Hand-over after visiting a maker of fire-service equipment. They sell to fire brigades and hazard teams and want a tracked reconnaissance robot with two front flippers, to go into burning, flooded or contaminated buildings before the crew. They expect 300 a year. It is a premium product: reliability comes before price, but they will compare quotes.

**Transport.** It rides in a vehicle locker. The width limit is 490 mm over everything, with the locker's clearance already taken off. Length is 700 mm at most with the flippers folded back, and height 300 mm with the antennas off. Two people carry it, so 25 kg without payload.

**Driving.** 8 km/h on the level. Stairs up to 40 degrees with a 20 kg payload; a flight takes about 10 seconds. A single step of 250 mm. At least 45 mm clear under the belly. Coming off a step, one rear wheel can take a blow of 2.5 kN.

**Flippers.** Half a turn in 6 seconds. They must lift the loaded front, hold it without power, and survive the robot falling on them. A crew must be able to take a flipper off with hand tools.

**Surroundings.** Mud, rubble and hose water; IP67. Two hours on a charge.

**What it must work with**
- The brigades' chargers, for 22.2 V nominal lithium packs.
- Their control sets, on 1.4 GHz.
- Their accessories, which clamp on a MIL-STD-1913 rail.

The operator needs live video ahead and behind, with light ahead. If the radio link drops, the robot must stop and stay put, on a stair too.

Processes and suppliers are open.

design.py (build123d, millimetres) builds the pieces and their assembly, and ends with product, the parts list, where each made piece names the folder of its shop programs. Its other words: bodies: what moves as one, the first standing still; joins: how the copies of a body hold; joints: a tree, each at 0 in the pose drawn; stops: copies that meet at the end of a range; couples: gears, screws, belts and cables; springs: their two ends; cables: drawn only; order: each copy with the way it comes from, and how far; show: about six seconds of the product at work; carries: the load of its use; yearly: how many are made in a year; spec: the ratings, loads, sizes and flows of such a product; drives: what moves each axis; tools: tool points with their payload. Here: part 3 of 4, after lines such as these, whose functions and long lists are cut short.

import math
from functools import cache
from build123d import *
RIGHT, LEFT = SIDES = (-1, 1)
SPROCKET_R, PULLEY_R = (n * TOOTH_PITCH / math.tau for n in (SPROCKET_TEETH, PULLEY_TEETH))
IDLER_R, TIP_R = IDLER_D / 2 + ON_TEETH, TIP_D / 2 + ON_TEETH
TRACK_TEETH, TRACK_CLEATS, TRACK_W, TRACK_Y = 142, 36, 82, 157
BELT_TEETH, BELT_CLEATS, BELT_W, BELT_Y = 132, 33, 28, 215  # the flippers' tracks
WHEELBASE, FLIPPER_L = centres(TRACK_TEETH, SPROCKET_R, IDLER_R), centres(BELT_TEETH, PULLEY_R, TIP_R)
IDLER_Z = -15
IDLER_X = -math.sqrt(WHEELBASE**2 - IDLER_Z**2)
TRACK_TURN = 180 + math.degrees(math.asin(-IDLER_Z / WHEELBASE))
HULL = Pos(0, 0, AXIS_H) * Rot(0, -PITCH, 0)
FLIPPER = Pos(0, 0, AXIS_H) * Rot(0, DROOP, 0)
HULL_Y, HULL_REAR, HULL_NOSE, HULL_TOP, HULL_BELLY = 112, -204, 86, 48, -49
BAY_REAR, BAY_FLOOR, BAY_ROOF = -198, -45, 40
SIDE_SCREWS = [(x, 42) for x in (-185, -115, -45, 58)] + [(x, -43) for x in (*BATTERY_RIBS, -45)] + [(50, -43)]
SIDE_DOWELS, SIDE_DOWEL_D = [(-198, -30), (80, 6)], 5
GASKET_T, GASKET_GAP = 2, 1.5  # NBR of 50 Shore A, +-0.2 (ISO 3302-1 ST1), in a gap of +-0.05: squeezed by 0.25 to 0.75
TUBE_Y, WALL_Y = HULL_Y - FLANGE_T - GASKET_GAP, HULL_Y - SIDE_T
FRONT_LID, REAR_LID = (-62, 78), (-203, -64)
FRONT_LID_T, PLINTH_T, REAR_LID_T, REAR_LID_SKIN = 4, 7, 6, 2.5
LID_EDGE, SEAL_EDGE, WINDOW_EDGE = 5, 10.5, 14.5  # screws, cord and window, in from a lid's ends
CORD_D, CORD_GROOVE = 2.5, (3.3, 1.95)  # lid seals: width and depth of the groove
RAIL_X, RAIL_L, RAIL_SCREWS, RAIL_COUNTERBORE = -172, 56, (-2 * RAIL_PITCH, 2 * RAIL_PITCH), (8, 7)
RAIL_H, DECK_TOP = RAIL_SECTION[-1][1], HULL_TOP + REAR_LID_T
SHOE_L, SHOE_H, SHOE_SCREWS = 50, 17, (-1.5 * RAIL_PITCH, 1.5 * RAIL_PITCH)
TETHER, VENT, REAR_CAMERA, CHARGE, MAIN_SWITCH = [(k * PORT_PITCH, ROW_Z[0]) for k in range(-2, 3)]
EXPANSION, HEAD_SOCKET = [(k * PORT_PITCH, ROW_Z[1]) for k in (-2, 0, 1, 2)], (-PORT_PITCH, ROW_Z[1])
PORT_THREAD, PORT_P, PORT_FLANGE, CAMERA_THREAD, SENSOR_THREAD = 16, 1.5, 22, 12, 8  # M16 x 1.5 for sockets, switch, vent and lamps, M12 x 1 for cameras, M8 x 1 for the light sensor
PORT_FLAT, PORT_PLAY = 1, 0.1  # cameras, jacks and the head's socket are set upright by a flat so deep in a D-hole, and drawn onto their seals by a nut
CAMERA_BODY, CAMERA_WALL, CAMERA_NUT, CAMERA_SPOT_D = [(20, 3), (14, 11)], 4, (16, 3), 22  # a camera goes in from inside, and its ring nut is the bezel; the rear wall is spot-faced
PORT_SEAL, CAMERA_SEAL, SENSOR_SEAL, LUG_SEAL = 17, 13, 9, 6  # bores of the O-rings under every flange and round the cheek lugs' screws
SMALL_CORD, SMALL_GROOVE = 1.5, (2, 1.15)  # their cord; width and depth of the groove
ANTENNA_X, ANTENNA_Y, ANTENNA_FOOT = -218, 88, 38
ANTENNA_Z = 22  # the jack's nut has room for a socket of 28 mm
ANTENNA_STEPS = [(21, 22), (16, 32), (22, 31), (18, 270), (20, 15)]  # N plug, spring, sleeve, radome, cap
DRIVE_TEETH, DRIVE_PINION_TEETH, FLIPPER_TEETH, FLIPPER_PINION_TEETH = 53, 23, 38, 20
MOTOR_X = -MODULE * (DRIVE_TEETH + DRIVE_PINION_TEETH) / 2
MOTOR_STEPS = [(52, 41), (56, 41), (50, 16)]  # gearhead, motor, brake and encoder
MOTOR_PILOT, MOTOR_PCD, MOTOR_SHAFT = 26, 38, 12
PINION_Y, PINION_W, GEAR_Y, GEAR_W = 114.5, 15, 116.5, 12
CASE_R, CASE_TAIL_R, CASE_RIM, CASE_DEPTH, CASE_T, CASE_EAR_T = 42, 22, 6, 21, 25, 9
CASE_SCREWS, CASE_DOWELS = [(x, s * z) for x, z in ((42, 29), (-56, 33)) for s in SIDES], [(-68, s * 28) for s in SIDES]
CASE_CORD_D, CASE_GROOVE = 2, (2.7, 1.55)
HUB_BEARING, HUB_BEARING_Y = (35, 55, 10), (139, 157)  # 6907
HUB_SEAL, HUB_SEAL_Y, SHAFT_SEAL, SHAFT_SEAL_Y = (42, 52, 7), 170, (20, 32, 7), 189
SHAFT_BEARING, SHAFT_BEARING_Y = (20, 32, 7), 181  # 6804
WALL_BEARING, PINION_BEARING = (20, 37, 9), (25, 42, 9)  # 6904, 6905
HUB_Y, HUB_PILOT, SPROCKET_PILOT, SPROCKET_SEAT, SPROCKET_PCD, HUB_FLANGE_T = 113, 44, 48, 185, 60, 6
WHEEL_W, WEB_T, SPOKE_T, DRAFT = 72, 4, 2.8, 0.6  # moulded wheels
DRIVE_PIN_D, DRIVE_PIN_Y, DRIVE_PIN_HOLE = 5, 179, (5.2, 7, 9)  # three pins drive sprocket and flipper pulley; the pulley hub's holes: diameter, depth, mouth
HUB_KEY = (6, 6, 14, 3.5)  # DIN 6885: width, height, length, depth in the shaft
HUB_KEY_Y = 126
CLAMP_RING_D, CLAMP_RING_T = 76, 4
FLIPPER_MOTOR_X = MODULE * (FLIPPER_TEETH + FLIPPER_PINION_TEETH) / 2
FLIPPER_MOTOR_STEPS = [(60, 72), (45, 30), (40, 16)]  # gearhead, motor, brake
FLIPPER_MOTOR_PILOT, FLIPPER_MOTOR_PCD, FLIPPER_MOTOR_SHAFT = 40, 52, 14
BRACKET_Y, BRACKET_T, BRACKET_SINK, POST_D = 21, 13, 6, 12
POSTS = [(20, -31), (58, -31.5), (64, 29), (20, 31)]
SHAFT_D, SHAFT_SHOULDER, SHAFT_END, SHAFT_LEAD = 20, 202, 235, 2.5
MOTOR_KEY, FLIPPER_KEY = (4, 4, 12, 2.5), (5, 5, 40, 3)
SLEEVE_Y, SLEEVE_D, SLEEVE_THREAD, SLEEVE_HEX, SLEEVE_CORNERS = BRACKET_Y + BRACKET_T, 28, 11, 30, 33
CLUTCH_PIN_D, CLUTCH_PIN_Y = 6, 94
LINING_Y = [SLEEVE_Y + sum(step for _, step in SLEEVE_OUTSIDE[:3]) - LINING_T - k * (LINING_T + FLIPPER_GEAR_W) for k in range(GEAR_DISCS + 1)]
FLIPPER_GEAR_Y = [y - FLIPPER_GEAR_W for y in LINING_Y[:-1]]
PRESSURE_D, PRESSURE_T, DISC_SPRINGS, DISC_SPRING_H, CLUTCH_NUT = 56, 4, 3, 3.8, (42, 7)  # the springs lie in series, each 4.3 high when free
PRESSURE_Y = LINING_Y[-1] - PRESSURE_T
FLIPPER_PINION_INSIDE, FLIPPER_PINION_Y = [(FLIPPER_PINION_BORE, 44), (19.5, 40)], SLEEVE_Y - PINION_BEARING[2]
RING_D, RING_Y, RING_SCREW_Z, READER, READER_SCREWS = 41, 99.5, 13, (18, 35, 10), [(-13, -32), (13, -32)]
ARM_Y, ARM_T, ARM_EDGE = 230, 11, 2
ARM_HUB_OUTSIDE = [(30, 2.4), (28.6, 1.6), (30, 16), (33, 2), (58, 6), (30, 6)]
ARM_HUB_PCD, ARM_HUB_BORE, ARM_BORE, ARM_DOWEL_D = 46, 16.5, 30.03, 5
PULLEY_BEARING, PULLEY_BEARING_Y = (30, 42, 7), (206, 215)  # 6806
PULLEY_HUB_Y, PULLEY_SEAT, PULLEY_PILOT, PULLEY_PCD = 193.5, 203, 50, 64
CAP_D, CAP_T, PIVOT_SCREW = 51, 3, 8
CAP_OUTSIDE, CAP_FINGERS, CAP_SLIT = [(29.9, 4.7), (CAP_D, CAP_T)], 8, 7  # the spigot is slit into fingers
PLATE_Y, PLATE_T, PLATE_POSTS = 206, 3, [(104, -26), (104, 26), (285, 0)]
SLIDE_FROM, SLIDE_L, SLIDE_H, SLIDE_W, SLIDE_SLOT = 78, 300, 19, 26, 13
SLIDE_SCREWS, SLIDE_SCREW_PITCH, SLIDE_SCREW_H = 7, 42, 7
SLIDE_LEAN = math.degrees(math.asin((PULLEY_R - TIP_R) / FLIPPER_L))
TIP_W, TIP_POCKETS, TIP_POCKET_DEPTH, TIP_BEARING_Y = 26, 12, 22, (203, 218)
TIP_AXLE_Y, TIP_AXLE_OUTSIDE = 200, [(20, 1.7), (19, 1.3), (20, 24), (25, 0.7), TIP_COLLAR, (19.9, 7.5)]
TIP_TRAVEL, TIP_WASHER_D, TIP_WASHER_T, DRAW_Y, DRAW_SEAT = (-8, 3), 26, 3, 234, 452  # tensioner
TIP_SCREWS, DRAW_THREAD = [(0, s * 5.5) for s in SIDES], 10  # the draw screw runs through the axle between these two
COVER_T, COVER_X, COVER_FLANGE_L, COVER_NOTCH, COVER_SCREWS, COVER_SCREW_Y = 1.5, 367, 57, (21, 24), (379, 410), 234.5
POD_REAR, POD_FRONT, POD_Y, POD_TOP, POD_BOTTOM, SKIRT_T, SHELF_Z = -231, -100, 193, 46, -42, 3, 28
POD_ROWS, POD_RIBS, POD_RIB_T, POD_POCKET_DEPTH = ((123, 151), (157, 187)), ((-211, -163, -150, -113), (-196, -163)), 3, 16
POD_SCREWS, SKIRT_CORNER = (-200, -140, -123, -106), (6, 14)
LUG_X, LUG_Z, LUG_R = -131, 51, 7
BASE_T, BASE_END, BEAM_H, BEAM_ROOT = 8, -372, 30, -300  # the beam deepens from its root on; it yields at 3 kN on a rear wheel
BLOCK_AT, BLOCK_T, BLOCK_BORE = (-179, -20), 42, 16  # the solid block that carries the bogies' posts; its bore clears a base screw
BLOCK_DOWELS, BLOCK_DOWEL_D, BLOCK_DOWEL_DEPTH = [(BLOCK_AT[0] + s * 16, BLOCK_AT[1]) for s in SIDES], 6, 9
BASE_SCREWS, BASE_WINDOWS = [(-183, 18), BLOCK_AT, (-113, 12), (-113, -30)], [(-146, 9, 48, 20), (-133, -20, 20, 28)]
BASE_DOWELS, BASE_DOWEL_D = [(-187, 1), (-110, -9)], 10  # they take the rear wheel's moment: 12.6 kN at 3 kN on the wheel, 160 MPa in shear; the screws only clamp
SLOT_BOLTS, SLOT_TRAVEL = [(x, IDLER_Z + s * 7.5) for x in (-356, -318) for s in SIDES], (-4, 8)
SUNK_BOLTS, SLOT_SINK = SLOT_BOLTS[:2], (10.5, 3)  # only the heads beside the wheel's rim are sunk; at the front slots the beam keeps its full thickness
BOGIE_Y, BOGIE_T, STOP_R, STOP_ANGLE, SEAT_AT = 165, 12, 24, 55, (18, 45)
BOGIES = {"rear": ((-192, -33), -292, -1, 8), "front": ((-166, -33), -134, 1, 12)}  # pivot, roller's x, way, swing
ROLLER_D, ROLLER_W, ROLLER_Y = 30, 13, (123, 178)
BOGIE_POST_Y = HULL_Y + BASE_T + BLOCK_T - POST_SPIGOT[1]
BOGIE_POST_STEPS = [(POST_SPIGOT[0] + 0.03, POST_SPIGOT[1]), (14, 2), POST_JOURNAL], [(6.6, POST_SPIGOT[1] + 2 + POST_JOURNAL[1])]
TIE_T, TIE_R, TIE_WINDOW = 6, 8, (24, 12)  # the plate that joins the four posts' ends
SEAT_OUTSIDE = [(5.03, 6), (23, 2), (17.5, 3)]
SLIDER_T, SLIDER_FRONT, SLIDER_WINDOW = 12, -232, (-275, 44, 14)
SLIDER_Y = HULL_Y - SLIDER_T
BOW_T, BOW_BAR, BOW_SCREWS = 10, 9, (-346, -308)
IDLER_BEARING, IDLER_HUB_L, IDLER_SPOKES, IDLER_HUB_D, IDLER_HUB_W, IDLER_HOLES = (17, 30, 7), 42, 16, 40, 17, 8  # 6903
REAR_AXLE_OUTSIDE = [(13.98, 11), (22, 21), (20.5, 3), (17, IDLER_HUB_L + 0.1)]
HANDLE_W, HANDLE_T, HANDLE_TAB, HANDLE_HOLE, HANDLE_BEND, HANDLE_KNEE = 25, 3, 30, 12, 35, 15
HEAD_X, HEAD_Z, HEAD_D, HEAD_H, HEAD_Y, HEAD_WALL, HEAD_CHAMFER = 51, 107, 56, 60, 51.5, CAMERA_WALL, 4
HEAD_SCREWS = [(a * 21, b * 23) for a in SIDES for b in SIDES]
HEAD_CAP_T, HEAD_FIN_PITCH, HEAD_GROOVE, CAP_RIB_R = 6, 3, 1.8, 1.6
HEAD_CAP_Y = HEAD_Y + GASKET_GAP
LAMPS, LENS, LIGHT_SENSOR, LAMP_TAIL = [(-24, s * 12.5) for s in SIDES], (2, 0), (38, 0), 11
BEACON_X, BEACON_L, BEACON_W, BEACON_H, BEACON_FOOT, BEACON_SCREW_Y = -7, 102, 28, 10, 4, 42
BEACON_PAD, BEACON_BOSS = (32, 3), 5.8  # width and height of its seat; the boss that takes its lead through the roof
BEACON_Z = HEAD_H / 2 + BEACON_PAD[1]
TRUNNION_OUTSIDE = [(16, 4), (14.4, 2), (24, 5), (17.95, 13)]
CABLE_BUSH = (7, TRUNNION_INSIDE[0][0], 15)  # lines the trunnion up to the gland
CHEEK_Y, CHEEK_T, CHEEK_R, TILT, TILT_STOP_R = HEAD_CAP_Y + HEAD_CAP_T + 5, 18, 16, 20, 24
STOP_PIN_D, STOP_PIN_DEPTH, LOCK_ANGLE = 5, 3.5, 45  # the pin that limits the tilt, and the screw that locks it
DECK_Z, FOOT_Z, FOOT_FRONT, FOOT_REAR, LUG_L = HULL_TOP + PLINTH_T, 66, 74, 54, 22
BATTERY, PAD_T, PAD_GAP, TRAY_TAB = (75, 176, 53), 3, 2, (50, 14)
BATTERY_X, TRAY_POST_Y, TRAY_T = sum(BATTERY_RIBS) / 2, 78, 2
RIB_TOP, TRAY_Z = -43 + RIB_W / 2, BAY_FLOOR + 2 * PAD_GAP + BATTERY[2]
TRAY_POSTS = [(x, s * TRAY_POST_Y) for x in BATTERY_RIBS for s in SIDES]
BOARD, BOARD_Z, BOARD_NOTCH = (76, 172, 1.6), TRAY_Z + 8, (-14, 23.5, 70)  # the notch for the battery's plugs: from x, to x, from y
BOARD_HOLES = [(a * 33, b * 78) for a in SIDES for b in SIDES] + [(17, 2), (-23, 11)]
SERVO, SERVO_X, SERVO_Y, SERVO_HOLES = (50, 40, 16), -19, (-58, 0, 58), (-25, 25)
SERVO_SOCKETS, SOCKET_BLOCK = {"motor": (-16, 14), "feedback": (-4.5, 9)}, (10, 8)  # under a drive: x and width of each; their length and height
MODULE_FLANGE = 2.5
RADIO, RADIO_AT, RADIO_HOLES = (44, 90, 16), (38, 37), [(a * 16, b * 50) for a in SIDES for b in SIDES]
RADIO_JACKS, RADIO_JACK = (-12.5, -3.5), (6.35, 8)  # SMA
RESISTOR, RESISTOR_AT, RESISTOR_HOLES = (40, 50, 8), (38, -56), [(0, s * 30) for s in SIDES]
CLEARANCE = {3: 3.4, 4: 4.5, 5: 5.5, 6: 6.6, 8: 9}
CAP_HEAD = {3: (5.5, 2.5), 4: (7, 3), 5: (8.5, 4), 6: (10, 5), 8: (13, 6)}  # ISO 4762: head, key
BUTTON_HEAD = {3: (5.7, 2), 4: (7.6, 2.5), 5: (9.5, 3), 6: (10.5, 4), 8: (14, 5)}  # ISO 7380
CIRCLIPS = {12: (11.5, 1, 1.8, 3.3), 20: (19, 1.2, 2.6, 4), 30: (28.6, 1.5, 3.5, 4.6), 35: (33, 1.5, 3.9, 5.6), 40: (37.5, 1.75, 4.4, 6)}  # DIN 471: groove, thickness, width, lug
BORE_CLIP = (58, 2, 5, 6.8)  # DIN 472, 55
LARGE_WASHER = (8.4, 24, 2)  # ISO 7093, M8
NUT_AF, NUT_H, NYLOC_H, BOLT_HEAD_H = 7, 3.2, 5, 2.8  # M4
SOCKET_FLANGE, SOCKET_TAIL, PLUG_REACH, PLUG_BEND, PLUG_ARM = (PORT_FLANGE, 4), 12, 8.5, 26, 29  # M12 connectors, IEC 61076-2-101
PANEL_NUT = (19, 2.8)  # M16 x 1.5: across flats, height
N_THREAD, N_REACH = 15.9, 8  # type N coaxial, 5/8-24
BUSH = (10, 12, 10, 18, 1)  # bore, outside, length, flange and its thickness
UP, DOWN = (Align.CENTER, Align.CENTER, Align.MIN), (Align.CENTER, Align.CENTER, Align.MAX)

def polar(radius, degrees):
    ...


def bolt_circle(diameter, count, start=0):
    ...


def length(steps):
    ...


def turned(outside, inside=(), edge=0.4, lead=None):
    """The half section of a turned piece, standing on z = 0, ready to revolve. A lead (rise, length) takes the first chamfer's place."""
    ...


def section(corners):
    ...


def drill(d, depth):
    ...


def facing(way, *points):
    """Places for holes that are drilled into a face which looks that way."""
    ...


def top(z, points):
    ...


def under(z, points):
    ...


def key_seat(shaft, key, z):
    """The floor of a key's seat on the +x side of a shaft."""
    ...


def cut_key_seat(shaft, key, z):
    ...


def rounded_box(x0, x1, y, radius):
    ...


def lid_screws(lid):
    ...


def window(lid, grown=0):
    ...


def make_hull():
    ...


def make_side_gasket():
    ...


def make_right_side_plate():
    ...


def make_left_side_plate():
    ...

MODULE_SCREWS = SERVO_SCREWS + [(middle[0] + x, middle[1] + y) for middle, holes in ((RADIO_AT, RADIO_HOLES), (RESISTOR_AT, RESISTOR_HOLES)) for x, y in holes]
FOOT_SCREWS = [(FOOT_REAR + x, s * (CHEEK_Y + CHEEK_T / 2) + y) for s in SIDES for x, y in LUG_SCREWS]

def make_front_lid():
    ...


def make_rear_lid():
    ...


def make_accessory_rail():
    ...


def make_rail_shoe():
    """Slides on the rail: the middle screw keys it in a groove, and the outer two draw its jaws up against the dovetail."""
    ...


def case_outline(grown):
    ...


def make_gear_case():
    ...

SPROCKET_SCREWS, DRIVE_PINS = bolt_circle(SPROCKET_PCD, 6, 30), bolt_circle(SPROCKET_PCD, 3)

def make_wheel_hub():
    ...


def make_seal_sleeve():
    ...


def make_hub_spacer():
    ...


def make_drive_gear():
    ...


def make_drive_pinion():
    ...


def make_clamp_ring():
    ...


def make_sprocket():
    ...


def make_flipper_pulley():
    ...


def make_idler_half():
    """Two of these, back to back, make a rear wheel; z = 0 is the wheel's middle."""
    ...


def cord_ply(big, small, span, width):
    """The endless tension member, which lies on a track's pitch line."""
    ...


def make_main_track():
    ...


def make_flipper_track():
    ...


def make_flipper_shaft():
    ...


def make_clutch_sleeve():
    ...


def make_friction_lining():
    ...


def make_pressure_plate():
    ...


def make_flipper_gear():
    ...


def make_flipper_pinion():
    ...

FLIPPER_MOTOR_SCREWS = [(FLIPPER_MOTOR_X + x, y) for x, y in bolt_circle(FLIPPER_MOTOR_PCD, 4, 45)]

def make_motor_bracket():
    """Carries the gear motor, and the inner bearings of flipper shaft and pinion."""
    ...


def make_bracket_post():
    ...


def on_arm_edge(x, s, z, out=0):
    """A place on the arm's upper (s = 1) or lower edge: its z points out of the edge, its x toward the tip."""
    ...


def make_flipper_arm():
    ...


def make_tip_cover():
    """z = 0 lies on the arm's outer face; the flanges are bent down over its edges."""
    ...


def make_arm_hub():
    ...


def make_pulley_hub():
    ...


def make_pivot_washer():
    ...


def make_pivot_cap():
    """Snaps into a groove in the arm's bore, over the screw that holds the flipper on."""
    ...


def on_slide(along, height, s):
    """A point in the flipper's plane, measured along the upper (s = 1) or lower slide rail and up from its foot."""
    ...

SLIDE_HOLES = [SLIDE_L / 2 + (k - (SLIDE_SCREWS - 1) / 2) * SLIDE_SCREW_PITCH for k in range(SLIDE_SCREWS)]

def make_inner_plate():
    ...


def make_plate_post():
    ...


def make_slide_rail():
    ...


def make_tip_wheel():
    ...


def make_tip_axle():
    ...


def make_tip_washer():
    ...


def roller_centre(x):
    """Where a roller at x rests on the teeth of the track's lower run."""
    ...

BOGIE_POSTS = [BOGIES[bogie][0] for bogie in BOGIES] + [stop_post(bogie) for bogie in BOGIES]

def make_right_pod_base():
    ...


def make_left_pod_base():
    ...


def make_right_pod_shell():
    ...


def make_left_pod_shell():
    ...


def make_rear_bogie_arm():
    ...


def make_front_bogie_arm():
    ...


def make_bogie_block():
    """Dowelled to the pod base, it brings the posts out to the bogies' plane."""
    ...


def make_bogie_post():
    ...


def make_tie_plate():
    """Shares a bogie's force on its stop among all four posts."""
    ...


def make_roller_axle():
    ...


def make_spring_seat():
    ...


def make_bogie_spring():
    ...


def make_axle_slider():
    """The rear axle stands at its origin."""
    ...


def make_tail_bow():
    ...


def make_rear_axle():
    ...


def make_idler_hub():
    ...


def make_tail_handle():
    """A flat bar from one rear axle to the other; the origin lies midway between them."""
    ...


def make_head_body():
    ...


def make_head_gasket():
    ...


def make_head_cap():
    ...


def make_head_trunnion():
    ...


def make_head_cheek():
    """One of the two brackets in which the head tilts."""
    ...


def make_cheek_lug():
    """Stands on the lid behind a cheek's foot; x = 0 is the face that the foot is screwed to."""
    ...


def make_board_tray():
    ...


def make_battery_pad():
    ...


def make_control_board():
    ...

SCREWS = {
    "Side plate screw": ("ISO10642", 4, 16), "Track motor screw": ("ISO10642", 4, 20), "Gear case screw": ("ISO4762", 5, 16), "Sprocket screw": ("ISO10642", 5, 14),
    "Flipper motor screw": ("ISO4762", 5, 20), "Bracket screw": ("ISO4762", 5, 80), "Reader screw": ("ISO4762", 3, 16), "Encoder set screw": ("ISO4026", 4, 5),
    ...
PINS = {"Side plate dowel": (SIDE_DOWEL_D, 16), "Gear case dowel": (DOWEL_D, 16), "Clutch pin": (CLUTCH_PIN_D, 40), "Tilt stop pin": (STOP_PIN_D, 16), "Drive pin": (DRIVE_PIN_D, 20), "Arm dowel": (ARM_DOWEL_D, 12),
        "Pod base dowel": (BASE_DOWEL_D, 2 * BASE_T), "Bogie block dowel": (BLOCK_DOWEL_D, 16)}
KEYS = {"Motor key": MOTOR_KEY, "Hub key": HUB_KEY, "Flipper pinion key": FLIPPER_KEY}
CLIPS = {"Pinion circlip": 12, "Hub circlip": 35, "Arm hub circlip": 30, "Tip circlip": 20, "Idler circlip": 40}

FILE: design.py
BEARINGS = {"Hub bearing": (6907, HUB_BEARING, 75), "Wall bearing": (6904, WALL_BEARING, 36), "Tip bearing": (6904, WALL_BEARING, 36), "Pulley bearing": (6806, PULLEY_BEARING, 25),
            "Shaft bearing": (6804, SHAFT_BEARING, 0), "Bracket bearing": (6904, WALL_BEARING, 36), "Pinion bearing": (6905, PINION_BEARING, 42), "Idler bearing": (6903, IDLER_BEARING, 0)}


def hexagon(across_flats, height, z=0, mode=Mode.ADD):
    with BuildSketch(Plane.XY.offset(z)) as flats:
        RegularPolygon(across_flats / 2, 6, major_radius=False)
    extrude(flats.sketch, height, mode=mode)


@cache
def screw(name):
    standard, d, long = SCREWS[name]
    tip, r = min(0.12 * d, 0.6), d / 2
    shank = [(0, -long), (r - tip, -long), (r, tip - long)]
    with BuildPart() as part:
        if standard == "ISO4762":
            head, key = CAP_HEAD[d]
            revolve(section(shank + [(r, 0), (head / 2, 0), (head / 2, 0.9 * d), (head / 2 - 0.1 * d, d), (0, d)]), Axis.Z)
            hexagon(key, -0.55 * d, d, Mode.SUBTRACT)
        elif standard == "ISO7380":
            head, key = BUTTON_HEAD[d]
            revolve(section(shank + [(r, 0), (head / 2, 0), (head / 2, 0.55 * d, 0.44 * d), (0, 0.55 * d)]), Axis.Z)
            hexagon(key, -0.35 * d, 0.55 * d, Mode.SUBTRACT)
        elif standard == "ISO10642":
            revolve(section(shank + [(r, -0.62 * d), (1.12 * d, 0), (0, 0)]), Axis.Z)
            hexagon(BUTTON_HEAD[d][1], -0.44 * d, 0, Mode.SUBTRACT)
        else:
            revolve(section(shank + [(r, 0), (0, 0)]), Axis.Z)
            if standard == "ISO4017":
                hexagon(NUT_AF, BOLT_HEAD_H)
            else:
                hexagon(r, -0.52 * d, 0, Mode.SUBTRACT)
    return part.part


def m4_nut(nylon=False):
    with BuildPart() as nut:
        hexagon(NUT_AF, NUT_H)
        if nylon:
            revolve(section([(0, NUT_H), (3.3, NUT_H), (3.3, NYLOC_H, 0.5), (0, NYLOC_H)]), Axis.Z)
        Cylinder(2, NYLOC_H, align=UP, mode=Mode.SUBTRACT)
    return nut.part


def ring(bore, outside, width):
    with BuildPart() as part:
        Cylinder(outside / 2, width, align=UP)
        Cylinder(bore / 2, width, align=UP, mode=Mode.SUBTRACT)
    return part.part


def round_part(outside, inside=(), z=0, edge=0.4):
    with BuildPart() as part:
        revolve(Pos(0, 0, z) * turned(outside, inside, edge), Axis.Z)
    return part.part


@cache
def pin(name):
    return round_part([PINS[name]], edge=0.3)


@cache
def key(name):
    wide, high, long, _ = KEYS[name]
    with BuildPart() as part:
        with BuildSketch():
            SlotOverall(long, wide)
        extrude(amount=high)
    return part.part


@cache
def circlip(name):
    floor, thick, wide, lug = CIRCLIPS[CLIPS[name]]
    r, gap = floor / 2, 0.15 * floor
    with BuildPart() as clip:
        with BuildSketch():
            with Locations((0, 0.2 * wide)):
                Circle(r + 0.8 * wide)
            Rectangle(gap + 1.8 * lug, 2 * r, align=(Align.CENTER, Align.MAX))
            Circle(r + lug, mode=Mode.INTERSECT)
            Circle(r, mode=Mode.SUBTRACT)
            Rectangle(gap, 2 * r, align=(Align.CENTER, Align.MAX), mode=Mode.SUBTRACT)
            across = gap / 2 + 0.45 * lug
            with Locations(*[(s * across, -math.sqrt((r + 0.55 * lug) ** 2 - across**2)) for s in SIDES]):
                Circle(0.22 * lug, mode=Mode.SUBTRACT)
        extrude(amount=thick)
    return clip.part


def make_bore_circlip():
    floor, thick, wide, lug = BORE_CLIP
    with BuildPart() as clip:
        with BuildSketch():
            Circle(floor / 2)
            with Locations((0, -0.2 * wide)):
                Circle(floor / 2 - 0.8 * wide, mode=Mode.SUBTRACT)
            with Locations((0, lug / 2 - floor / 2 + 1.5)):
                Rectangle(18, lug - 3)
            Rectangle(8, floor, align=(Align.CENTER, Align.MAX), mode=Mode.SUBTRACT)
            with Locations(*[(s * 6.5, lug / 2 - floor / 2 + 1) for s in SIDES]):
                Circle(1.25, mode=Mode.SUBTRACT)
        extrude(amount=thick)
    return clip.part


@cache
def inner_ring(name):
    bore, outside, width = BEARINGS[name][1]
    return ring(bore, bore + 0.32 * (outside - bore), width)


@cache
def outer_ring(name):
    bore, outside, width = BEARINGS[name][1]
    land = 0.32 * (outside - bore)
    return round_part([(outside, width)], [(outside - land, 0.3), (bore + land + 0.1, width - 0.6), (outside - land, 0.3)], edge=0.1)


def lip_seal(shaft, housing, width):
    """Two sprung lips, back to back: one keeps water and grit out, one keeps grease in. They are drawn a few tenths into the shaft that they press on."""
    r, room = shaft / 2, (housing - shaft) / 2
    case = [(1.01, 0.9), (0.93, 1), (0.76, 1), (0.72, 0.6)]
    lip = [(0.3, 0.6), (0.36, 0.9), (0.2, 0.97), (-0.04, 0.8), (0.16, 0.58)]
    half = [(r + a * room, b * width) for a, b in case] + [(r + a * width, b * width) for a, b in lip]
    with BuildPart() as seal:
        revolve(section(half + [(x, width - z) for x, z in half[::-1]]), Axis.Z)
    return seal.part


def cord_ring(face, d):
    """A round cord along a face's rim."""
    path = face.outer_wire()
    with BuildPart() as cord:
        with BuildSketch(Plane(origin=path @ 0, z_dir=path % 0)):
            Circle(d / 2)
        sweep(path=path)
    return cord.part

def o_ring(bore):
    """It lies in a groove whose mouth is z = 0."""
    with BuildPart() as seal:
        with Locations((0, 0, SMALL_GROOVE[1] / 2)):
            Torus((bore + SMALL_CORD) / 2, SMALL_CORD / 2)
    return seal.part


def gearmotor(steps, pilot, circle, bolt):
    """Its flange lies on z = 0, and the shaft leaves toward +z."""
    with BuildPart() as case:
        revolve(Pos(0, 0, -length(steps)) * turned(steps[::-1] + [(pilot, 3)], edge=0.8), Axis.Z)
        with top(3, [(0, 0)]):
            drill(18.1, 23)
        with top(0, bolt_circle(circle, 4, 45)):
            drill(bolt, 10)
    return case.part


def make_track_motor_shaft():
    seat = PINION_Y - WALL_Y
    with BuildPart() as shaft:
        revolve(Pos(0, 0, -20) * turned([(18, 20 + seat), (MOTOR_SHAFT, PINION_W), (CIRCLIPS[MOTOR_SHAFT][0], 1.1), (MOTOR_SHAFT, 1.4)]), Axis.Z)
        cut_key_seat(MOTOR_SHAFT, MOTOR_KEY, seat + PINION_W / 2)
    return shaft.part


FLIPPER_KEY_Y = FLIPPER_PINION_Y + FLIPPER_PINION_INSIDE[0][1] / 2


def make_flipper_motor_shaft():
    with BuildPart() as shaft:
        revolve(Pos(0, 0, -20) * turned([(18, 19.5 + FLIPPER_PINION_Y - BRACKET_Y), (FLIPPER_MOTOR_SHAFT, 0.5 + FLIPPER_PINION_INSIDE[0][1])]), Axis.Z)
        cut_key_seat(FLIPPER_MOTOR_SHAFT, FLIPPER_KEY, FLIPPER_KEY_Y - BRACKET_Y)
    return shaft.part


def make_disc_spring():
    """Drawn as it is squeezed; its outer rim bears toward +z."""
    inner, outer, thick = SLEEVE_D / 2 + 0.25, PRESSURE_D / 2, 3
    with BuildPart() as disc:
        revolve(section([(inner, 0), (inner + 0.5, 0), (outer, DISC_SPRING_H - thick), (outer, DISC_SPRING_H), (outer - 0.5, DISC_SPRING_H), (inner, thick)]), Axis.Z)
    return disc.part


def make_clutch_nut():
    with BuildPart() as nut:
        revolve(turned([CLUTCH_NUT], [(SLEEVE_D, CLUTCH_NUT[1])]), Axis.Z)
        with PolarLocations(CLUTCH_NUT[0] / 2, 4, 45):
            Box(4, 5, CLUTCH_NUT[1], align=UP, mode=Mode.SUBTRACT)
    return nut.part


def make_encoder_ring():
    with BuildPart() as part:
        revolve(turned([(RING_D, READER[2]), (SHAFT_D + 10, 6)], [(SHAFT_D, READER[2] + 6)]), Axis.Z)
        with facing((1, 0, 0), (SHAFT_D / 2 + 5, 0, RING_SCREW_Z)):
            drill(4, 6)
    return part.part


def make_encoder_reader():
    with BuildPart() as reader:
        with BuildSketch():
            with Locations((0, -RING_D / 2 - 0.3)):
                RectangleRounded(READER[1], READER[0], 1.5, align=(Align.CENTER, Align.MAX))
        extrude(amount=READER[2])
        with top(READER[2], READER_SCREWS):
            drill(CLEARANCE[3], READER[2])
    return reader.part


def make_tray_standoff():
    high = TRAY_Z - RIB_TOP
    with BuildPart() as post:
        hexagon(NUT_AF, high)
        Cylinder(2, 6, align=DOWN)
        with top(high, [(0, 0)]):
            drill(4, 8)
    return post.part


def make_battery():
    with BuildPart() as pack:
        Box(*BATTERY, align=UP)
        fillet(pack.edges(), 2)
    return pack.part


def module(size, holes):
    """A finless metal case that hangs from its flange; the flange's back lies on z = 0."""
    with BuildPart() as case:
        Box(*size, align=DOWN)
        fillet(case.edges().filter_by(Axis.Z), 2)
        extrude(rounded_box(-size[0] / 2, size[0] / 2, holes[-1][1] + 3.5, 2), -MODULE_FLANGE)
        with top(0, holes):
            drill(CLEARANCE[3], MODULE_FLANGE)
    return case.part


def make_servo_drive():
    """Its two keyed sockets open toward +y."""
    long, high = SOCKET_BLOCK
    with BuildPart() as drive:
        add(module(SERVO, [(0, y) for y in SERVO_HOLES]))
        for x, wide in SERVO_SOCKETS.values():
            with Locations((x, long - SERVO[1] / 2, -SERVO[2] - high / 2)):
                Box(wide, long, high, align=(Align.CENTER, Align.MAX, Align.CENTER))
                Box(wide - 1.6, 6, high - 1.4, align=(Align.CENTER, Align.MAX, Align.CENTER), mode=Mode.SUBTRACT)
                Box(2, 6, high, align=(Align.CENTER, Align.MAX, Align.MAX), mode=Mode.SUBTRACT)
    return drive.part


def make_radio():
    with BuildPart() as radio:
        add(module(RADIO, RADIO_HOLES))
        with facing((-1, 0, 0), *[(-RADIO[0] / 2, y, -RADIO[2] / 2) for y in RADIO_JACKS]):
            Cylinder(RADIO_JACK[0] / 2, RADIO_JACK[1], align=UP)
    return radio.part


def fitting(thread, tail, head, seal=0, lens=0, flat=False):
    """Goes into a wall whose face is z = 0. Its flange has the groove for an O-ring of that bore, and a lens lies in its head."""
    (wide, deep), middle = SMALL_GROOVE, seal + SMALL_CORD
    with BuildPart() as part:
        revolve(Pos(0, 0, -tail) * turned([(thread, tail), *head]), Axis.Z)
        if seal:
            add(ring(middle - wide, middle + wide, deep), mode=Mode.SUBTRACT)
        if lens:
            with top(length(head), [(0, 0)]):
                drill(lens, 1)
        if flat:
            with Locations((thread / 2 - PORT_FLAT, 0)):
                Box(thread, thread, tail, align=(Align.MIN, Align.CENTER, Align.MAX), mode=Mode.SUBTRACT)
    return part.part


def make_camera():
    """It looks along -z, out of its thread; the flat marks the top of its view."""
    nose = CAMERA_WALL + CAMERA_NUT[1]
    with BuildPart() as camera:
        add(fitting(CAMERA_THREAD, nose, CAMERA_BODY, CAMERA_SEAL, flat=True))
        with under(-nose, [(0, 0)]):
            drill(8, 1)
    return camera.part


def make_camera_nut():
    wide, high = CAMERA_NUT
    with BuildPart() as nut:
        revolve(turned([CAMERA_NUT], [(CAMERA_THREAD, high)], 0.2), Axis.Z)
        with top(high, [(0, 0)]):
            Box(2, wide, 1.2, align=DOWN, mode=Mode.SUBTRACT)
    return nut.part


def m12_socket(contacts, contact_d, key_angle, flat=False):
    """Contacts and key are its coding: only its own plug goes in."""
    floor = SOCKET_FLANGE[1] - PLUG_REACH - 0.5
    with BuildPart() as socket:
        add(fitting(PORT_THREAD, SOCKET_TAIL, [SOCKET_FLANGE], PORT_SEAL, flat=flat))
        with top(SOCKET_FLANGE[1], [(0, 0)]):
            drill(12, PLUG_REACH + 0.5)
        with top(floor, bolt_circle(5.5, contacts)):
            drill(contact_d, 4)
        with top(floor, [polar(4.8, key_angle)]):
            drill(1.5, 4)
    return socket.part


def make_head_plug():
    """The cable leaves along +x."""
    with BuildPart() as plug:
        revolve(turned([(12, PLUG_REACH), (20, 5.5), (18, PLUG_BEND - PLUG_REACH - 5.5)]), Axis.Z)
        with Locations((0, 0, PLUG_BEND)):
            Sphere(9.6)
        with facing((1, 0, 0), (0, 0, PLUG_BEND)):
            Cylinder(8.7, PLUG_ARM, align=UP)
    return plug.part


def make_antenna_elbow():
    """A right-angle bulkhead jack; its N socket points along +x."""
    out, up = HULL_REAR - ANTENNA_X, ANTENNA_FOOT - ANTENNA_Z
    with BuildPart() as elbow:
        add(fitting(PORT_THREAD, SOCKET_TAIL, [SOCKET_FLANGE, (17, out - 9 - SOCKET_FLANGE[1])], PORT_SEAL, flat=True))
        with Locations((0, 0, out)):
            Box(18, 18, 18)
        with facing((1, 0, 0), (0, 0, out)):
            Cylinder(8.5, up, align=UP)
            Cylinder(N_THREAD / 2, up + N_REACH, align=UP)
    return elbow.part


def make_panel_nut():
    with BuildPart() as nut:
        hexagon(*PANEL_NUT)
        Cylinder(PORT_THREAD / 2, PANEL_NUT[1], align=UP, mode=Mode.SUBTRACT)
    return nut.part


def make_antenna():
    (spring, high), coils = ANTENNA_STEPS[1], 8
    ribs = [(spring - k % 2 * 2, high / (2 * coils - 1)) for k in range(2 * coils - 1)]
    with BuildPart() as antenna:
        revolve(turned([ANTENNA_STEPS[0], *ribs, *ANTENNA_STEPS[2:]], edge=0.9), Axis.Z)
        with under(0, [(0, 0)]):
            drill(N_THREAD, N_REACH + 1)
    return antenna.part


def make_beacon():
    with BuildPart() as beacon:
        with BuildSketch():
            SlotOverall(BEACON_L, BEACON_W, rotation=90)
        extrude(amount=BEACON_H)
        fillet(beacon.edges().group_by(Axis.Z)[-1], BEACON_H - BEACON_FOOT)
        Cylinder(BEACON_BOSS / 2, HEAD_WALL + BEACON_PAD[1] + 1, align=DOWN)
        with top(BEACON_H, [(0, s * BEACON_SCREW_Y) for s in SIDES]):
            drill(6.4, BEACON_H - BEACON_FOOT)
            drill(CLEARANCE[3], BEACON_H)
    return beacon.part


def make_gland():
    with BuildPart() as gland:
        revolve(Pos(0, 0, -8) * turned([(12, 13.5), (16.7, 11.6), (14, 4.9)], [(7, 30)]), Axis.Z)
        hexagon(15, 3.5)
        Cylinder(3.5, 4, align=UP, mode=Mode.SUBTRACT)
    return gland.part


def make_blanking_plug():
    with BuildPart() as plug:
        add(fitting(12, 8, [(17, 3)]))
        hexagon(6, -5, 3, Mode.SUBTRACT)
    return plug.part


# ================================================================ places
HEAD = HULL * Pos(HEAD_X, 0, HEAD_Z)
FLIP = Rot(180, 0, 0)
FLIPPER_PINION_TURN = 180 / FLIPPER_PINION_TEETH
NAME = {RIGHT: "right", LEFT: "left"}
CAPPED = [TETHER, CHARGE, *EXPANSION]
ROLLERS = [roller_centre(bogie[1]) for bogie in BOGIES.values()]


def at(side, y, x=0, z=0, turn=0, frame=HULL):
    """A place on one side, whose own z points outward."""
    return frame * Pos(x, side * y, z) * Rot(0, -turn, 0) * Rot(-90 * side, 0, 0)


def both(y, points=((0, 0),), turn=0, frame=HULL):
    """Such places on the right side, then on the left."""
    return [at(side, y, x, z, turn, frame) for side in SIDES for x, z in points]


def both_flat(y, thickness, points=((0, 0),), turn=0, frame=HULL):
    """Places for a flat piece that faces the same way on both sides."""
    return [at(RIGHT, -side * y - (side == LEFT) * thickness, x, z, turn, frame) for side in SIDES for x, z in points]


def inward(places):
    return [place * FLIP for place in places]


def on_hull(z, points, frame=HULL):
    return [frame * Pos(x, y, z) for x, y in points]


def on_rear(points):
    return [HULL * Pos(HULL_REAR, y, z) * Rot(0, -90, 0) for y, z in points]


def on_face(points):
    return [HEAD * Pos(HEAD_D / 2, y, z) * Rot(0, 90, 0) for y, z in points]


def around(x, points):
    return [(x + u, v) for u, v in points]


def slide_place(s):
    up = Vector(math.sin(math.radians(SLIDE_LEAN)), s * math.cos(math.radians(SLIDE_LEAN)))
    return Plane(origin=on_slide(SLIDE_L / 2, 0, s), x_dir=(0, 0, 1), z_dir=Vector(0, 0, 1).cross(up)).location * Pos(0, 0, -SLIDE_L / 2)


def seat_place(side, bogie, out=0):
    """On the axis of the suspension spring, so far out of the arm's face."""
    (x, z), _, way, _ = BOGIES[bogie]
    return HULL * Pos(x + way * (SEAT_AT[0] - out), side * (BOGIE_Y + BOGIE_T / 2), z + SEAT_AT[1]) * Rot(0, -90 * way, 0)


if __name__ == "__main__":
    def copies(places, part):
        return [place * part for place in places]

    idler, tip, pivots = [(IDLER_X, IDLER_Z)], [(FLIPPER_L, 0)], [bogie[0] for bogie in BOGIES.values()]
    motors, flipper_motor = both(WALL_Y, [(MOTOR_X, 0)]), at(RIGHT, BRACKET_Y, FLIPPER_MOTOR_X, turn=FLIPPER_PINION_TURN)
    hub_bearings = [at(side, y) for side in SIDES for y in HUB_BEARING_Y]
    pulley_bearings = [at(side, y) for side in SIDES for y in PULLEY_BEARING_Y]
    tip_bearings = [at(side, y, FLIPPER_L, frame=FLIPPER) for side in SIDES for y in TIP_BEARING_Y]
    idler_y = TRACK_Y - IDLER_HUB_L / 2
    idler_bearings = [at(side, y, *idler[0]) for side in SIDES for y in (idler_y, idler_y + IDLER_HUB_L - IDLER_BEARING[2])]
    idler_halves = [place * turn for place in both(TRACK_Y, idler) for turn in (Location(), FLIP)]
    rollers = [at(side, y, *centre) for side in SIDES for centre in ROLLERS for y in ROLLER_Y]
    arms, post_end, axle_end = both(ARM_Y, frame=FLIPPER), BOGIE_POST_Y + length(BOGIE_POST_STEPS[0]), idler_y + REAR_AXLE_OUTSIDE[-1][1]
    blocks = [at(side, HULL_Y + BASE_T, BLOCK_AT[0], turn=180 * (side == LEFT)) * Pos(-BLOCK_AT[0], 0) for side in SIDES]
    slides = [place * slide_place(s) for place in both(BELT_Y - SLIDE_W / 2, frame=FLIPPER) for s in SIDES]
    clutch = lambda y: at(RIGHT, y, frame=FLIPPER)
    disc_springs = [clutch(PRESSURE_Y - k * DISC_SPRING_H) * (FLIP if k % 2 else Pos(0, 0, -DISC_SPRING_H)) for k in range(DISC_SPRINGS)]
    pinion_bearings = [at(RIGHT, y, FLIPPER_MOTOR_X) for y in (WALL_Y, FLIPPER_PINION_Y)]
    rail, behind_wall = HULL * Pos(RAIL_X, 0, DECK_TOP), Pos(0, 0, HULL_REAR - BAY_REAR) * FLIP
    encoder, trunnion_end = at(LEFT, RING_Y, frame=FLIPPER) * FLIP, HEAD_CAP_Y + length(TRUNNION_OUTSIDE)
    jacks = [HULL * Pos(0, side * (SLIDER_Y + SLIDER_T / 2), IDLER_Z) for side in SIDES]
    bow_screws = [(x, side * (SLIDER_Y + SLIDER_T / 2)) for side in SIDES for x in BOW_SCREWS]
    lamps, sensor = on_face(LAMPS), on_face([LIGHT_SENSOR])[0]
    cameras = [on_face([LENS])[0] * Pos(0, 0, -HEAD_WALL) * Rot(0, 180, 0), on_rear([REAR_CAMERA])[0] * behind_wall]
    lid_cord = lambda lid: cord_ring(window(lid, WINDOW_EDGE - SEAL_EDGE), CORD_D)
    assembly = Compound(children=[
        HULL * make_hull(),  # Hull
        at(RIGHT, WALL_Y) * make_right_side_plate(),  # Right side plate
        at(LEFT, WALL_Y) * make_left_side_plate(),  # Left side plate
        *copies(both_flat(TUBE_Y - (GASKET_T - GASKET_GAP) / 2, GASKET_T), make_side_gasket()),  # Side gasket
        *copies(inward(both(HULL_Y, SIDE_DOWELS)), pin("Side plate dowel")),  # Side plate dowel
        *copies(both(HULL_Y, SIDE_SCREWS), screw("Side plate screw")),  # Side plate screw
        HULL * Pos(0, 0, HULL_TOP) * make_front_lid(),  # Front lid
        HULL * Pos(0, 0, HULL_TOP) * make_rear_lid(),  # Rear lid
        HULL * Pos(0, 0, HULL_TOP + CORD_GROOVE[1] / 2) * lid_cord(FRONT_LID),  # Front lid seal
        HULL * Pos(0, 0, HULL_TOP + CORD_GROOVE[1] / 2) * lid_cord(REAR_LID),  # Rear lid seal
        *copies(on_hull(HULL_TOP + FRONT_LID_T, lid_screws(FRONT_LID)), screw("Front lid screw")),  # Front lid screw
        *copies(on_hull(HULL_TOP + REAR_LID_T, lid_screws(REAR_LID)), screw("Rear lid screw")),  # Rear lid screw
        rail * make_accessory_rail(),  # Accessory rail
        *copies(on_hull(RAIL_H - RAIL_COUNTERBORE[1], [(0, y) for y in RAIL_SCREWS], rail), screw("Rail screw")),  # Rail screw
        rail * make_rail_shoe(),  # Rail shoe
        *copies(on_hull(RAIL_H + SCREWS["Shoe clamp screw"][2], [(0, y) for y in SHOE_SCREWS], rail), screw("Shoe clamp screw")),  # Shoe clamp screw
        rail * Pos(0, 0, SHOE_H) * screw("Shoe key screw"),  # Shoe key screw

        *copies(motors, gearmotor(MOTOR_STEPS, MOTOR_PILOT, MOTOR_PCD, 4)),  # Track motor
        *copies(motors, make_track_motor_shaft()),  # Track motor shaft
        *copies(both(HULL_Y, around(MOTOR_X, bolt_circle(MOTOR_PCD, 4, 45))), screw("Track motor screw")),  # Track motor screw
        *copies([place * key_seat(MOTOR_SHAFT, MOTOR_KEY, PINION_Y + PINION_W / 2 - WALL_Y).location for place in motors], key("Motor key")),  # Motor key
        *copies(both(PINION_Y, [(MOTOR_X, 0)]), make_drive_pinion()),  # Drive pinion
        *copies(both(PINION_Y + PINION_W, [(MOTOR_X, 0)]), circlip("Pinion circlip")),  # Pinion circlip
        *copies(both(HULL_Y), make_gear_case()),  # Gear case
        *copies(both(HULL_Y + CASE_GROOVE[1] / 2), cord_ring(case_outline(CASE_RIM / 2), CASE_CORD_D)),  # Gear case seal
        *copies(both(HULL_Y + CASE_EAR_T - PINS["Gear case dowel"][1], CASE_DOWELS), pin("Gear case dowel")),  # Gear case dowel
        *copies(both(HULL_Y + CASE_EAR_T, CASE_SCREWS), screw("Gear case screw")),  # Gear case screw
        *copies(hub_bearings, outer_ring("Hub bearing")),  # Hub bearing outer
        *copies(hub_bearings, inner_ring("Hub bearing")),  # Hub bearing inner
        *copies(inward(both(HUB_BEARING_Y[0])), make_bore_circlip()),  # Bore circlip
        *copies(both(HUB_BEARING_Y[0] + HUB_BEARING[2]), make_hub_spacer()),  # Hub spacer
        *copies(both(HUB_SEAL_Y), lip_seal(*HUB_SEAL)),  # Hub seal
        *copies(both(HUB_Y), make_wheel_hub()),  # Wheel hub
        *copies(both(HUB_BEARING_Y[1] + HUB_BEARING[2]), make_seal_sleeve()),  # Seal sleeve
        *copies(both(DRIVE_PIN_Y, DRIVE_PINS), pin("Drive pin")),  # Drive pin
        *copies([place * key_seat(HUB_BEARING[0], HUB_KEY, HUB_KEY_Y).location for place in both(0)], key("Hub key")),  # Hub key
        *copies(both(GEAR_Y), make_drive_gear()),  # Drive gear
        *copies(inward(both(GEAR_Y)), circlip("Hub circlip")),  # Hub circlip
        *copies(both(SHAFT_BEARING_Y), outer_ring("Shaft bearing")),  # Shaft bearing outer
        *copies(both(SHAFT_BEARING_Y), inner_ring("Shaft bearing")),  # Shaft bearing inner
        *copies(both(SHAFT_SEAL_Y), lip_seal(*SHAFT_SEAL)),  # Shaft seal
        *copies(both(TRACK_Y), make_sprocket()),  # Sprocket
        *copies(both(SPROCKET_SEAT + WEB_T), make_clamp_ring()),  # Clamp ring
        *copies(both(SPROCKET_SEAT + WEB_T + CLAMP_RING_T, SPROCKET_SCREWS), screw("Sprocket screw")),  # Sprocket screw
        *copies(both_flat(TRACK_Y, 0, turn=TRACK_TURN), make_main_track()),  # Main track
        *copies(both_flat(TRACK_Y, 0, turn=TRACK_TURN), cord_ply(SPROCKET_R, IDLER_R, WHEELBASE, TRACK_W)),  # Main track cord

        at(RIGHT, -SHAFT_END, frame=FLIPPER) * make_flipper_shaft(),  # Flipper shaft
        *copies(both(WALL_Y + 1), outer_ring("Wall bearing")),  # Wall bearing outer
        *copies(both(WALL_Y + 1), inner_ring("Wall bearing")),  # Wall bearing inner
        clutch(SLEEVE_Y) * make_clutch_sleeve(),  # Clutch sleeve
        clutch(CLUTCH_PIN_Y) * Rot(0, 90, 0) * Pos(0, 0, -PINS["Clutch pin"][1] / 2) * pin("Clutch pin"),  # Clutch pin
        *copies([clutch(y) for y in LINING_Y], make_friction_lining()),  # Friction lining
        *copies([at(RIGHT, y) for y in FLIPPER_GEAR_Y], make_flipper_gear()),  # Flipper gear
        clutch(PRESSURE_Y) * make_pressure_plate(),  # Pressure plate
        *copies(disc_springs, make_disc_spring()),  # Disc spring
        clutch(PRESSURE_Y - DISC_SPRINGS * DISC_SPRING_H - CLUTCH_NUT[1]) * make_clutch_nut(),  # Clutch nut
        at(RIGHT, BRACKET_Y) * make_motor_bracket(),  # Motor bracket
        *copies([at(RIGHT, BRACKET_Y + BRACKET_T, *post) for post in POSTS], make_bracket_post()),  # Bracket post
        *copies([at(RIGHT, BRACKET_Y + BRACKET_SINK, *post) * FLIP for post in POSTS], screw("Bracket screw")),  # Bracket screw
        at(RIGHT, SLEEVE_Y - WALL_BEARING[2]) * outer_ring("Bracket bearing"),  # Bracket bearing outer
        at(RIGHT, SLEEVE_Y - WALL_BEARING[2]) * inner_ring("Bracket bearing"),  # Bracket bearing inner
        at(RIGHT, BRACKET_Y, FLIPPER_MOTOR_X) * gearmotor(FLIPPER_MOTOR_STEPS, FLIPPER_MOTOR_PILOT, FLIPPER_MOTOR_PCD, 5),  # Flipper motor
        flipper_motor * make_flipper_motor_shaft(),  # Flipper motor shaft
        *copies([at(RIGHT, BRACKET_Y + BRACKET_T, *hole) for hole in FLIPPER_MOTOR_SCREWS], screw("Flipper motor screw")),  # Flipper motor screw
        flipper_motor * key_seat(FLIPPER_MOTOR_SHAFT, FLIPPER_KEY, FLIPPER_KEY_Y - BRACKET_Y).location * key("Flipper pinion key"),  # Flipper pinion key
        flipper_motor * Pos(0, 0, FLIPPER_PINION_Y - BRACKET_Y) * make_flipper_pinion(),  # Flipper pinion
        *copies(pinion_bearings, outer_ring("Pinion bearing")),  # Pinion bearing outer
        *copies(pinion_bearings, inner_ring("Pinion bearing")),  # Pinion bearing inner
        encoder * make_encoder_ring(),  # Encoder ring
        encoder * Pos(SHAFT_D / 2 + SCREWS["Encoder set screw"][2], 0, RING_SCREW_Z) * Rot(0, 90, 0) * screw("Encoder set screw"),  # Encoder set screw
        at(LEFT, WALL_Y) * FLIP * make_encoder_reader(),  # Encoder reader
        *copies([at(LEFT, WALL_Y - READER[2], *hole) * FLIP for hole in READER_SCREWS], screw("Reader screw")),  # Reader screw

        *copies(arms, make_flipper_arm()),  # Flipper arm
        *copies(both(SHAFT_SHOULDER, frame=FLIPPER), make_arm_hub()),  # Arm hub
        *copies(both(ARM_Y - ARM_HUB_OUTSIDE[4][1], bolt_circle(ARM_HUB_PCD, 3), frame=FLIPPER), pin("Arm dowel")),  # Arm dowel
        *copies(inward(both(ARM_Y - ARM_HUB_OUTSIDE[4][1], bolt_circle(ARM_HUB_PCD, 6, 30), frame=FLIPPER)), screw("Arm hub screw")),  # Arm hub screw
        *copies(inward(both(PULLEY_BEARING_Y[0], frame=FLIPPER)), circlip("Arm hub circlip")),  # Arm hub circlip
        *copies(both(SHAFT_SHOULDER + length(ARM_HUB_OUTSIDE), frame=FLIPPER), make_pivot_washer()),  # Pivot washer
        *copies(both(ARM_Y + ARM_T, frame=FLIPPER), screw("Pivot screw")),  # Pivot screw
        *copies(both(ARM_Y + ARM_T + CAP_T - length(CAP_OUTSIDE), frame=FLIPPER), make_pivot_cap()),  # Pivot cap
        *copies(pulley_bearings, outer_ring("Pulley bearing")),  # Pulley bearing outer
        *copies(pulley_bearings, inner_ring("Pulley bearing")),  # Pulley bearing inner
        *copies(both(PULLEY_HUB_Y), make_pulley_hub()),  # Pulley hub
        *copies(both(BELT_Y), make_flipper_pulley()),  # Flipper pulley
        *copies(both(PULLEY_SEAT + WEB_T, bolt_circle(PULLEY_PCD, 6, 30)), screw("Pulley screw")),  # Pulley screw
        *copies(both(PLATE_Y, frame=FLIPPER), make_inner_plate()),  # Inner plate
        *copies(both(PLATE_Y + PLATE_T, PLATE_POSTS, frame=FLIPPER), make_plate_post()),  # Plate post
        *copies(inward(both(PLATE_Y, PLATE_POSTS, frame=FLIPPER)), screw("Inner plate screw")),  # Inner plate screw
        *copies(slides, make_slide_rail()),  # Slide rail
        *copies([place * Pos(0, SLIDE_SCREW_H, along) * Rot(0, -90, 0) for place in slides for along in SLIDE_HOLES], screw("Slide rail screw")),  # Slide rail screw
        *copies(both(BELT_Y - TIP_W / 2, tip, frame=FLIPPER), make_tip_wheel()),  # Tip wheel
        *copies(tip_bearings, outer_ring("Tip bearing")),  # Tip bearing outer
        *copies(tip_bearings, inner_ring("Tip bearing")),  # Tip bearing inner
        *copies(both(TIP_AXLE_Y, tip, frame=FLIPPER), make_tip_axle()),  # Tip axle
        *copies(inward(both(TIP_BEARING_Y[0], tip, frame=FLIPPER)), circlip("Tip circlip")),  # Tip circlip
        *copies(both(ARM_Y + ARM_T - TIP_WASHER_T, tip, frame=FLIPPER), make_tip_washer()),  # Tip washer
        *copies(both(ARM_Y + ARM_T, around(FLIPPER_L, TIP_SCREWS), frame=FLIPPER), screw("Tip axle screw")),  # Tip axle screw
        *copies([place * Rot(0, 90, 0) for place in both(DRAW_Y, [(DRAW_SEAT, 0)], frame=FLIPPER)], screw("Draw screw")),  # Draw screw
        *copies(both(ARM_Y + ARM_T, frame=FLIPPER), make_tip_cover()),  # Tip cover
        *copies([place * on_arm_edge(x, s, COVER_SCREW_Y - ARM_Y, COVER_T + 0.1) for place in arms for s in SIDES for x in COVER_SCREWS], screw("Tip cover screw")),  # Tip cover screw
        *copies(both_flat(BELT_Y, 0, frame=FLIPPER), make_flipper_track()),  # Flipper track
        *copies(both_flat(BELT_Y, 0, frame=FLIPPER), cord_ply(PULLEY_R, TIP_R, FLIPPER_L, BELT_W)),  # Flipper track cord

        at(RIGHT, HULL_Y) * make_right_pod_base(),  # Right pod base
        at(LEFT, HULL_Y) * make_left_pod_base(),  # Left pod base
        *copies(both(HULL_Y - BASE_T, BASE_DOWELS), pin("Pod base dowel")),  # Pod base dowel
        *copies(both(HULL_Y + BASE_T, BASE_SCREWS), screw("Pod base screw")),  # Pod base screw
        HULL * Pos(0, -HULL_Y, 0) * make_right_pod_shell(),  # Right pod shell
        HULL * Pos(0, HULL_Y, 0) * make_left_pod_shell(),  # Left pod shell

        *copies(on_hull(POD_TOP, [(x, side * (HULL_Y + BASE_T / 2)) for side in SIDES for x in POD_SCREWS]), screw("Pod shell screw")),  # Pod shell screw
        *copies(inward(both(POD_ROWS[0][1], [(LUG_X, LUG_Z)])), screw("Lug bolt")),  # Lug bolt
        *copies(both(POD_ROWS[1][0], [(LUG_X, LUG_Z)]), m4_nut(nylon=True)),  # Lug nut
        *copies(both_flat(BOGIE_Y, BOGIE_T, pivots[:1]), make_rear_bogie_arm()),  # Rear bogie arm
        *copies(both_flat(BOGIE_Y, BOGIE_T, pivots[1:]), make_front_bogie_arm()),  # Front bogie arm
        *copies(inward(both(BOGIE_Y, pivots)), round_part([(BUSH[1], BUSH[2] - BUSH[4]), BUSH[3:]], [(BUSH[0], BUSH[2])], BUSH[4] - BUSH[2], 0.2)),  # Bogie bush
        *copies(blocks, make_bogie_block()),  # Bogie block
        *copies(inward(both(HULL_Y + BASE_T + BLOCK_DOWEL_DEPTH, BLOCK_DOWELS)), pin("Bogie block dowel")),  # Bogie block dowel
        *copies(both(BOGIE_POST_Y, BOGIE_POSTS), make_bogie_post()),  # Bogie post
        *copies(both_flat(post_end, TIE_T), make_tie_plate()),  # Tie plate
        *copies(both(post_end + TIE_T, BOGIE_POSTS), screw("Bogie screw")),  # Bogie screw
        *copies([seat_place(side, bogie, -SEAT_OUTSIDE[0][1]) for side in SIDES for bogie in BOGIES], make_spring_seat()),  # Spring seat
        *copies([seat_place(side, "rear", SEAT_OUTSIDE[1][1]) for side in SIDES], make_bogie_spring()),  # Bogie spring
        *copies(both(ROLLER_Y[0] + ROLLER_W, ROLLERS), make_roller_axle()),  # Roller axle
        *copies(rollers, round_part([(ROLLER_D, ROLLER_W - 1)], [(19, 1), (11.1, ROLLER_W - 3), (19, 1)], 0.5, 1)),  # Roller
        *copies(rollers, ring(6, 11, ROLLER_W)),  # Roller inner
        *copies([place * (Pos(0, 0, ROLLER_W) if k % 2 else FLIP) for k, place in enumerate(rollers)], screw("Roller screw")),  # Roller screw

        *copies(both_flat(SLIDER_Y, SLIDER_T, idler), make_axle_slider()),  # Axle slider
        *copies([at(side, HULL_Y + BASE_T - SLOT_SINK[1] * (bolt in SUNK_BOLTS), *bolt) for side in SIDES for bolt in SLOT_BOLTS], screw("Slider screw")),  # Slider screw
        *copies([place * Pos(HULL_REAR - BOLT_HEAD_H, 0, 0) * Rot(0, 90, 0) for place in jacks], screw("Jack bolt")),  # Jack bolt
        *copies([place * Pos(SLIDER_FRONT, 0, 0) * Rot(0, 90, 0) for place in jacks], m4_nut()),  # Jack nut
        *copies(both_flat(SLIDER_Y + (SLIDER_T - BOW_T) / 2, BOW_T), make_tail_bow()),  # Tail bow
        *copies(inward(on_hull(-BEAM_H, bow_screws)), screw("Bow screw")),  # Bow screw
        *copies(on_hull(BOW_BAR, bow_screws), m4_nut(nylon=True)),  # Bow nut
        *copies(both(HULL_Y - REAR_AXLE_OUTSIDE[0][1], idler), make_rear_axle()),  # Rear axle
        HULL * Pos(IDLER_X, 0, IDLER_Z) * make_tail_handle(),  # Tail handle
        *copies(inward(both(SLIDER_Y - HANDLE_T, idler)), screw("Handle screw")),  # Handle screw
        *copies(both(idler_y, idler), make_idler_hub()),  # Idler hub
        *copies(idler_bearings, outer_ring("Idler bearing")),  # Idler bearing outer
        *copies(idler_bearings, inner_ring("Idler bearing")),  # Idler bearing inner
        *copies(idler_halves, make_idler_half()),  # Idler half
        *copies([place * Pos(0, 0, IDLER_HUB_W) for place in idler_halves], circlip("Idler circlip")),  # Idler circlip
        *copies(both(axle_end, idler), ring(*LARGE_WASHER)),  # Rear wheel washer
        *copies(both(axle_end + LARGE_WASHER[2], idler), screw("Rear wheel screw")),  # Rear wheel screw

        HEAD * make_head_body(),  # Head body
        *copies(both(HEAD_Y - (GASKET_T - GASKET_GAP) / 2, frame=HEAD), make_head_gasket()),  # Head gasket
        *copies(both(HEAD_CAP_Y, frame=HEAD), make_head_cap()),  # Head cap
        *copies(both(HEAD_CAP_Y + HEAD_CAP_T, HEAD_SCREWS, frame=HEAD), screw("Head cap screw")),  # Head cap screw
        *copies(both(HEAD_CAP_Y, frame=HEAD), make_head_trunnion()),  # Head trunnion
        *copies(both(HEAD_CAP_Y + HEAD_CAP_T - STOP_PIN_DEPTH, [(0, -TILT_STOP_R)], frame=HEAD), pin("Tilt stop pin")),  # Tilt stop pin
        at(RIGHT, HEAD_CAP_Y, frame=HEAD) * ring(*CABLE_BUSH),  # Cable bush
        at(RIGHT, trunnion_end, frame=HEAD) * make_gland(),  # Cable gland
        at(LEFT, trunnion_end, frame=HEAD) * make_blanking_plug(),  # Blanking plug
        *copies(lamps, fitting(PORT_THREAD, LAMP_TAIL, [(PORT_FLANGE, 3)], PORT_SEAL, lens=17)),  # Lamp
        *copies(lamps, o_ring(PORT_SEAL)),  # Lamp seal
        *copies(cameras, make_camera()),  # Camera
        *copies(cameras, o_ring(CAMERA_SEAL)),  # Camera seal
        *copies([place * Pos(0, 0, -CAMERA_WALL) * FLIP for place in cameras], make_camera_nut()),  # Camera nut
        sensor * fitting(SENSOR_THREAD, LAMP_TAIL, [(14, 2)], SENSOR_SEAL, lens=6),  # Light sensor
        sensor * o_ring(SENSOR_SEAL),  # Sensor seal
        HEAD * Pos(BEACON_X, 0, BEACON_Z) * make_beacon(),  # Beacon
        *copies(on_hull(BEACON_Z + BEACON_FOOT, [(BEACON_X, s * BEACON_SCREW_Y) for s in SIDES], HEAD), screw("Beacon screw")),  # Beacon screw
        *copies(both_flat(CHEEK_Y, CHEEK_T, frame=HEAD), make_head_cheek()),  # Head cheek
        *copies([place * Pos(TRUNNION_OUTSIDE[-1][0] / 2 + SCREWS["Tilt lock screw"][2], 0, 0) * Rot(0, 90, 0) for place in both(CHEEK_Y + CHEEK_T / 2, turn=LOCK_ANGLE, frame=HEAD)], screw("Tilt lock screw")),  # Tilt lock screw
        *copies(on_hull(DECK_Z, [(FOOT_REAR, s * (CHEEK_Y + CHEEK_T / 2)) for s in SIDES]), make_cheek_lug()),  # Cheek lug
        *copies(inward(on_hull(HULL_TOP, FOOT_SCREWS)), screw("Cheek lug screw")),  # Cheek lug screw
        *copies(inward(on_hull(DECK_Z, FOOT_SCREWS)), o_ring(LUG_SEAL)),  # Lug seal
        *copies([place * Rot(0, 90, 0) for place in both(CHEEK_Y + CHEEK_T / 2, [(FOOT_FRONT - 6, FOOT_Z)])], screw("Cheek screw")),  # Cheek screw

        HULL * Pos(BATTERY_X, 0, BAY_FLOOR + PAD_GAP) * make_battery(),  # Battery
        *copies([HULL * Pos(BATTERY_X, 0, z - (PAD_T - PAD_GAP) / 2) for z in (BAY_FLOOR, TRAY_Z - PAD_GAP)], make_battery_pad()),  # Battery pad
        *copies(on_hull(RIB_TOP, TRAY_POSTS), make_tray_standoff()),  # Tray standoff
        HULL * Pos(BATTERY_X, 0, TRAY_Z) * make_board_tray(),  # Board tray
        *copies(on_hull(TRAY_Z + TRAY_T, TRAY_POSTS), screw("Tray screw")),  # Tray screw
        *copies(on_hull(TRAY_Z, around(BATTERY_X, BOARD_HOLES)), ring(3, 4.2, BOARD_Z - TRAY_Z)),  # Board standoff
        HULL * Pos(BATTERY_X, 0, BOARD_Z) * make_control_board(),  # Control board
        *copies(on_hull(BOARD_Z + BOARD[2], around(BATTERY_X, BOARD_HOLES)), screw("Board screw")),  # Board screw
        *copies(on_hull(HULL_TOP, [(SERVO_X, y) for y in SERVO_Y]), make_servo_drive()),  # Servo drive
        HULL * Pos(*RADIO_AT, HULL_TOP) * make_radio(),  # Radio computer
        HULL * Pos(*RESISTOR_AT, HULL_TOP) * module(RESISTOR, RESISTOR_HOLES),  # Brake resistor
        *copies(inward(on_hull(HULL_TOP - MODULE_FLANGE, MODULE_SCREWS)), screw("Module screw")),  # Module screw
        *copies(on_rear(EXPANSION), m12_socket(8, 0.7, 90)),  # Socket
        on_rear([HEAD_SOCKET])[0] * m12_socket(12, 0.6, 0, flat=True),  # Head socket
        on_rear([HEAD_SOCKET])[0] * behind_wall * make_panel_nut(),  # Head socket nut
        on_rear([TETHER])[0] * m12_socket(8, 0.8, 0),  # Tether socket
        on_rear([CHARGE])[0] * m12_socket(4, 1.5, 45),  # Charge socket
        *copies([place * Pos(0, 0, SOCKET_FLANGE[1]) for place in on_rear(CAPPED)], fitting(12, PLUG_REACH, [(17, 6)])),  # Socket cap
        on_rear([HEAD_SOCKET])[0] * Pos(0, 0, SOCKET_FLANGE[1] - PLUG_REACH) * make_head_plug(),  # Head plug
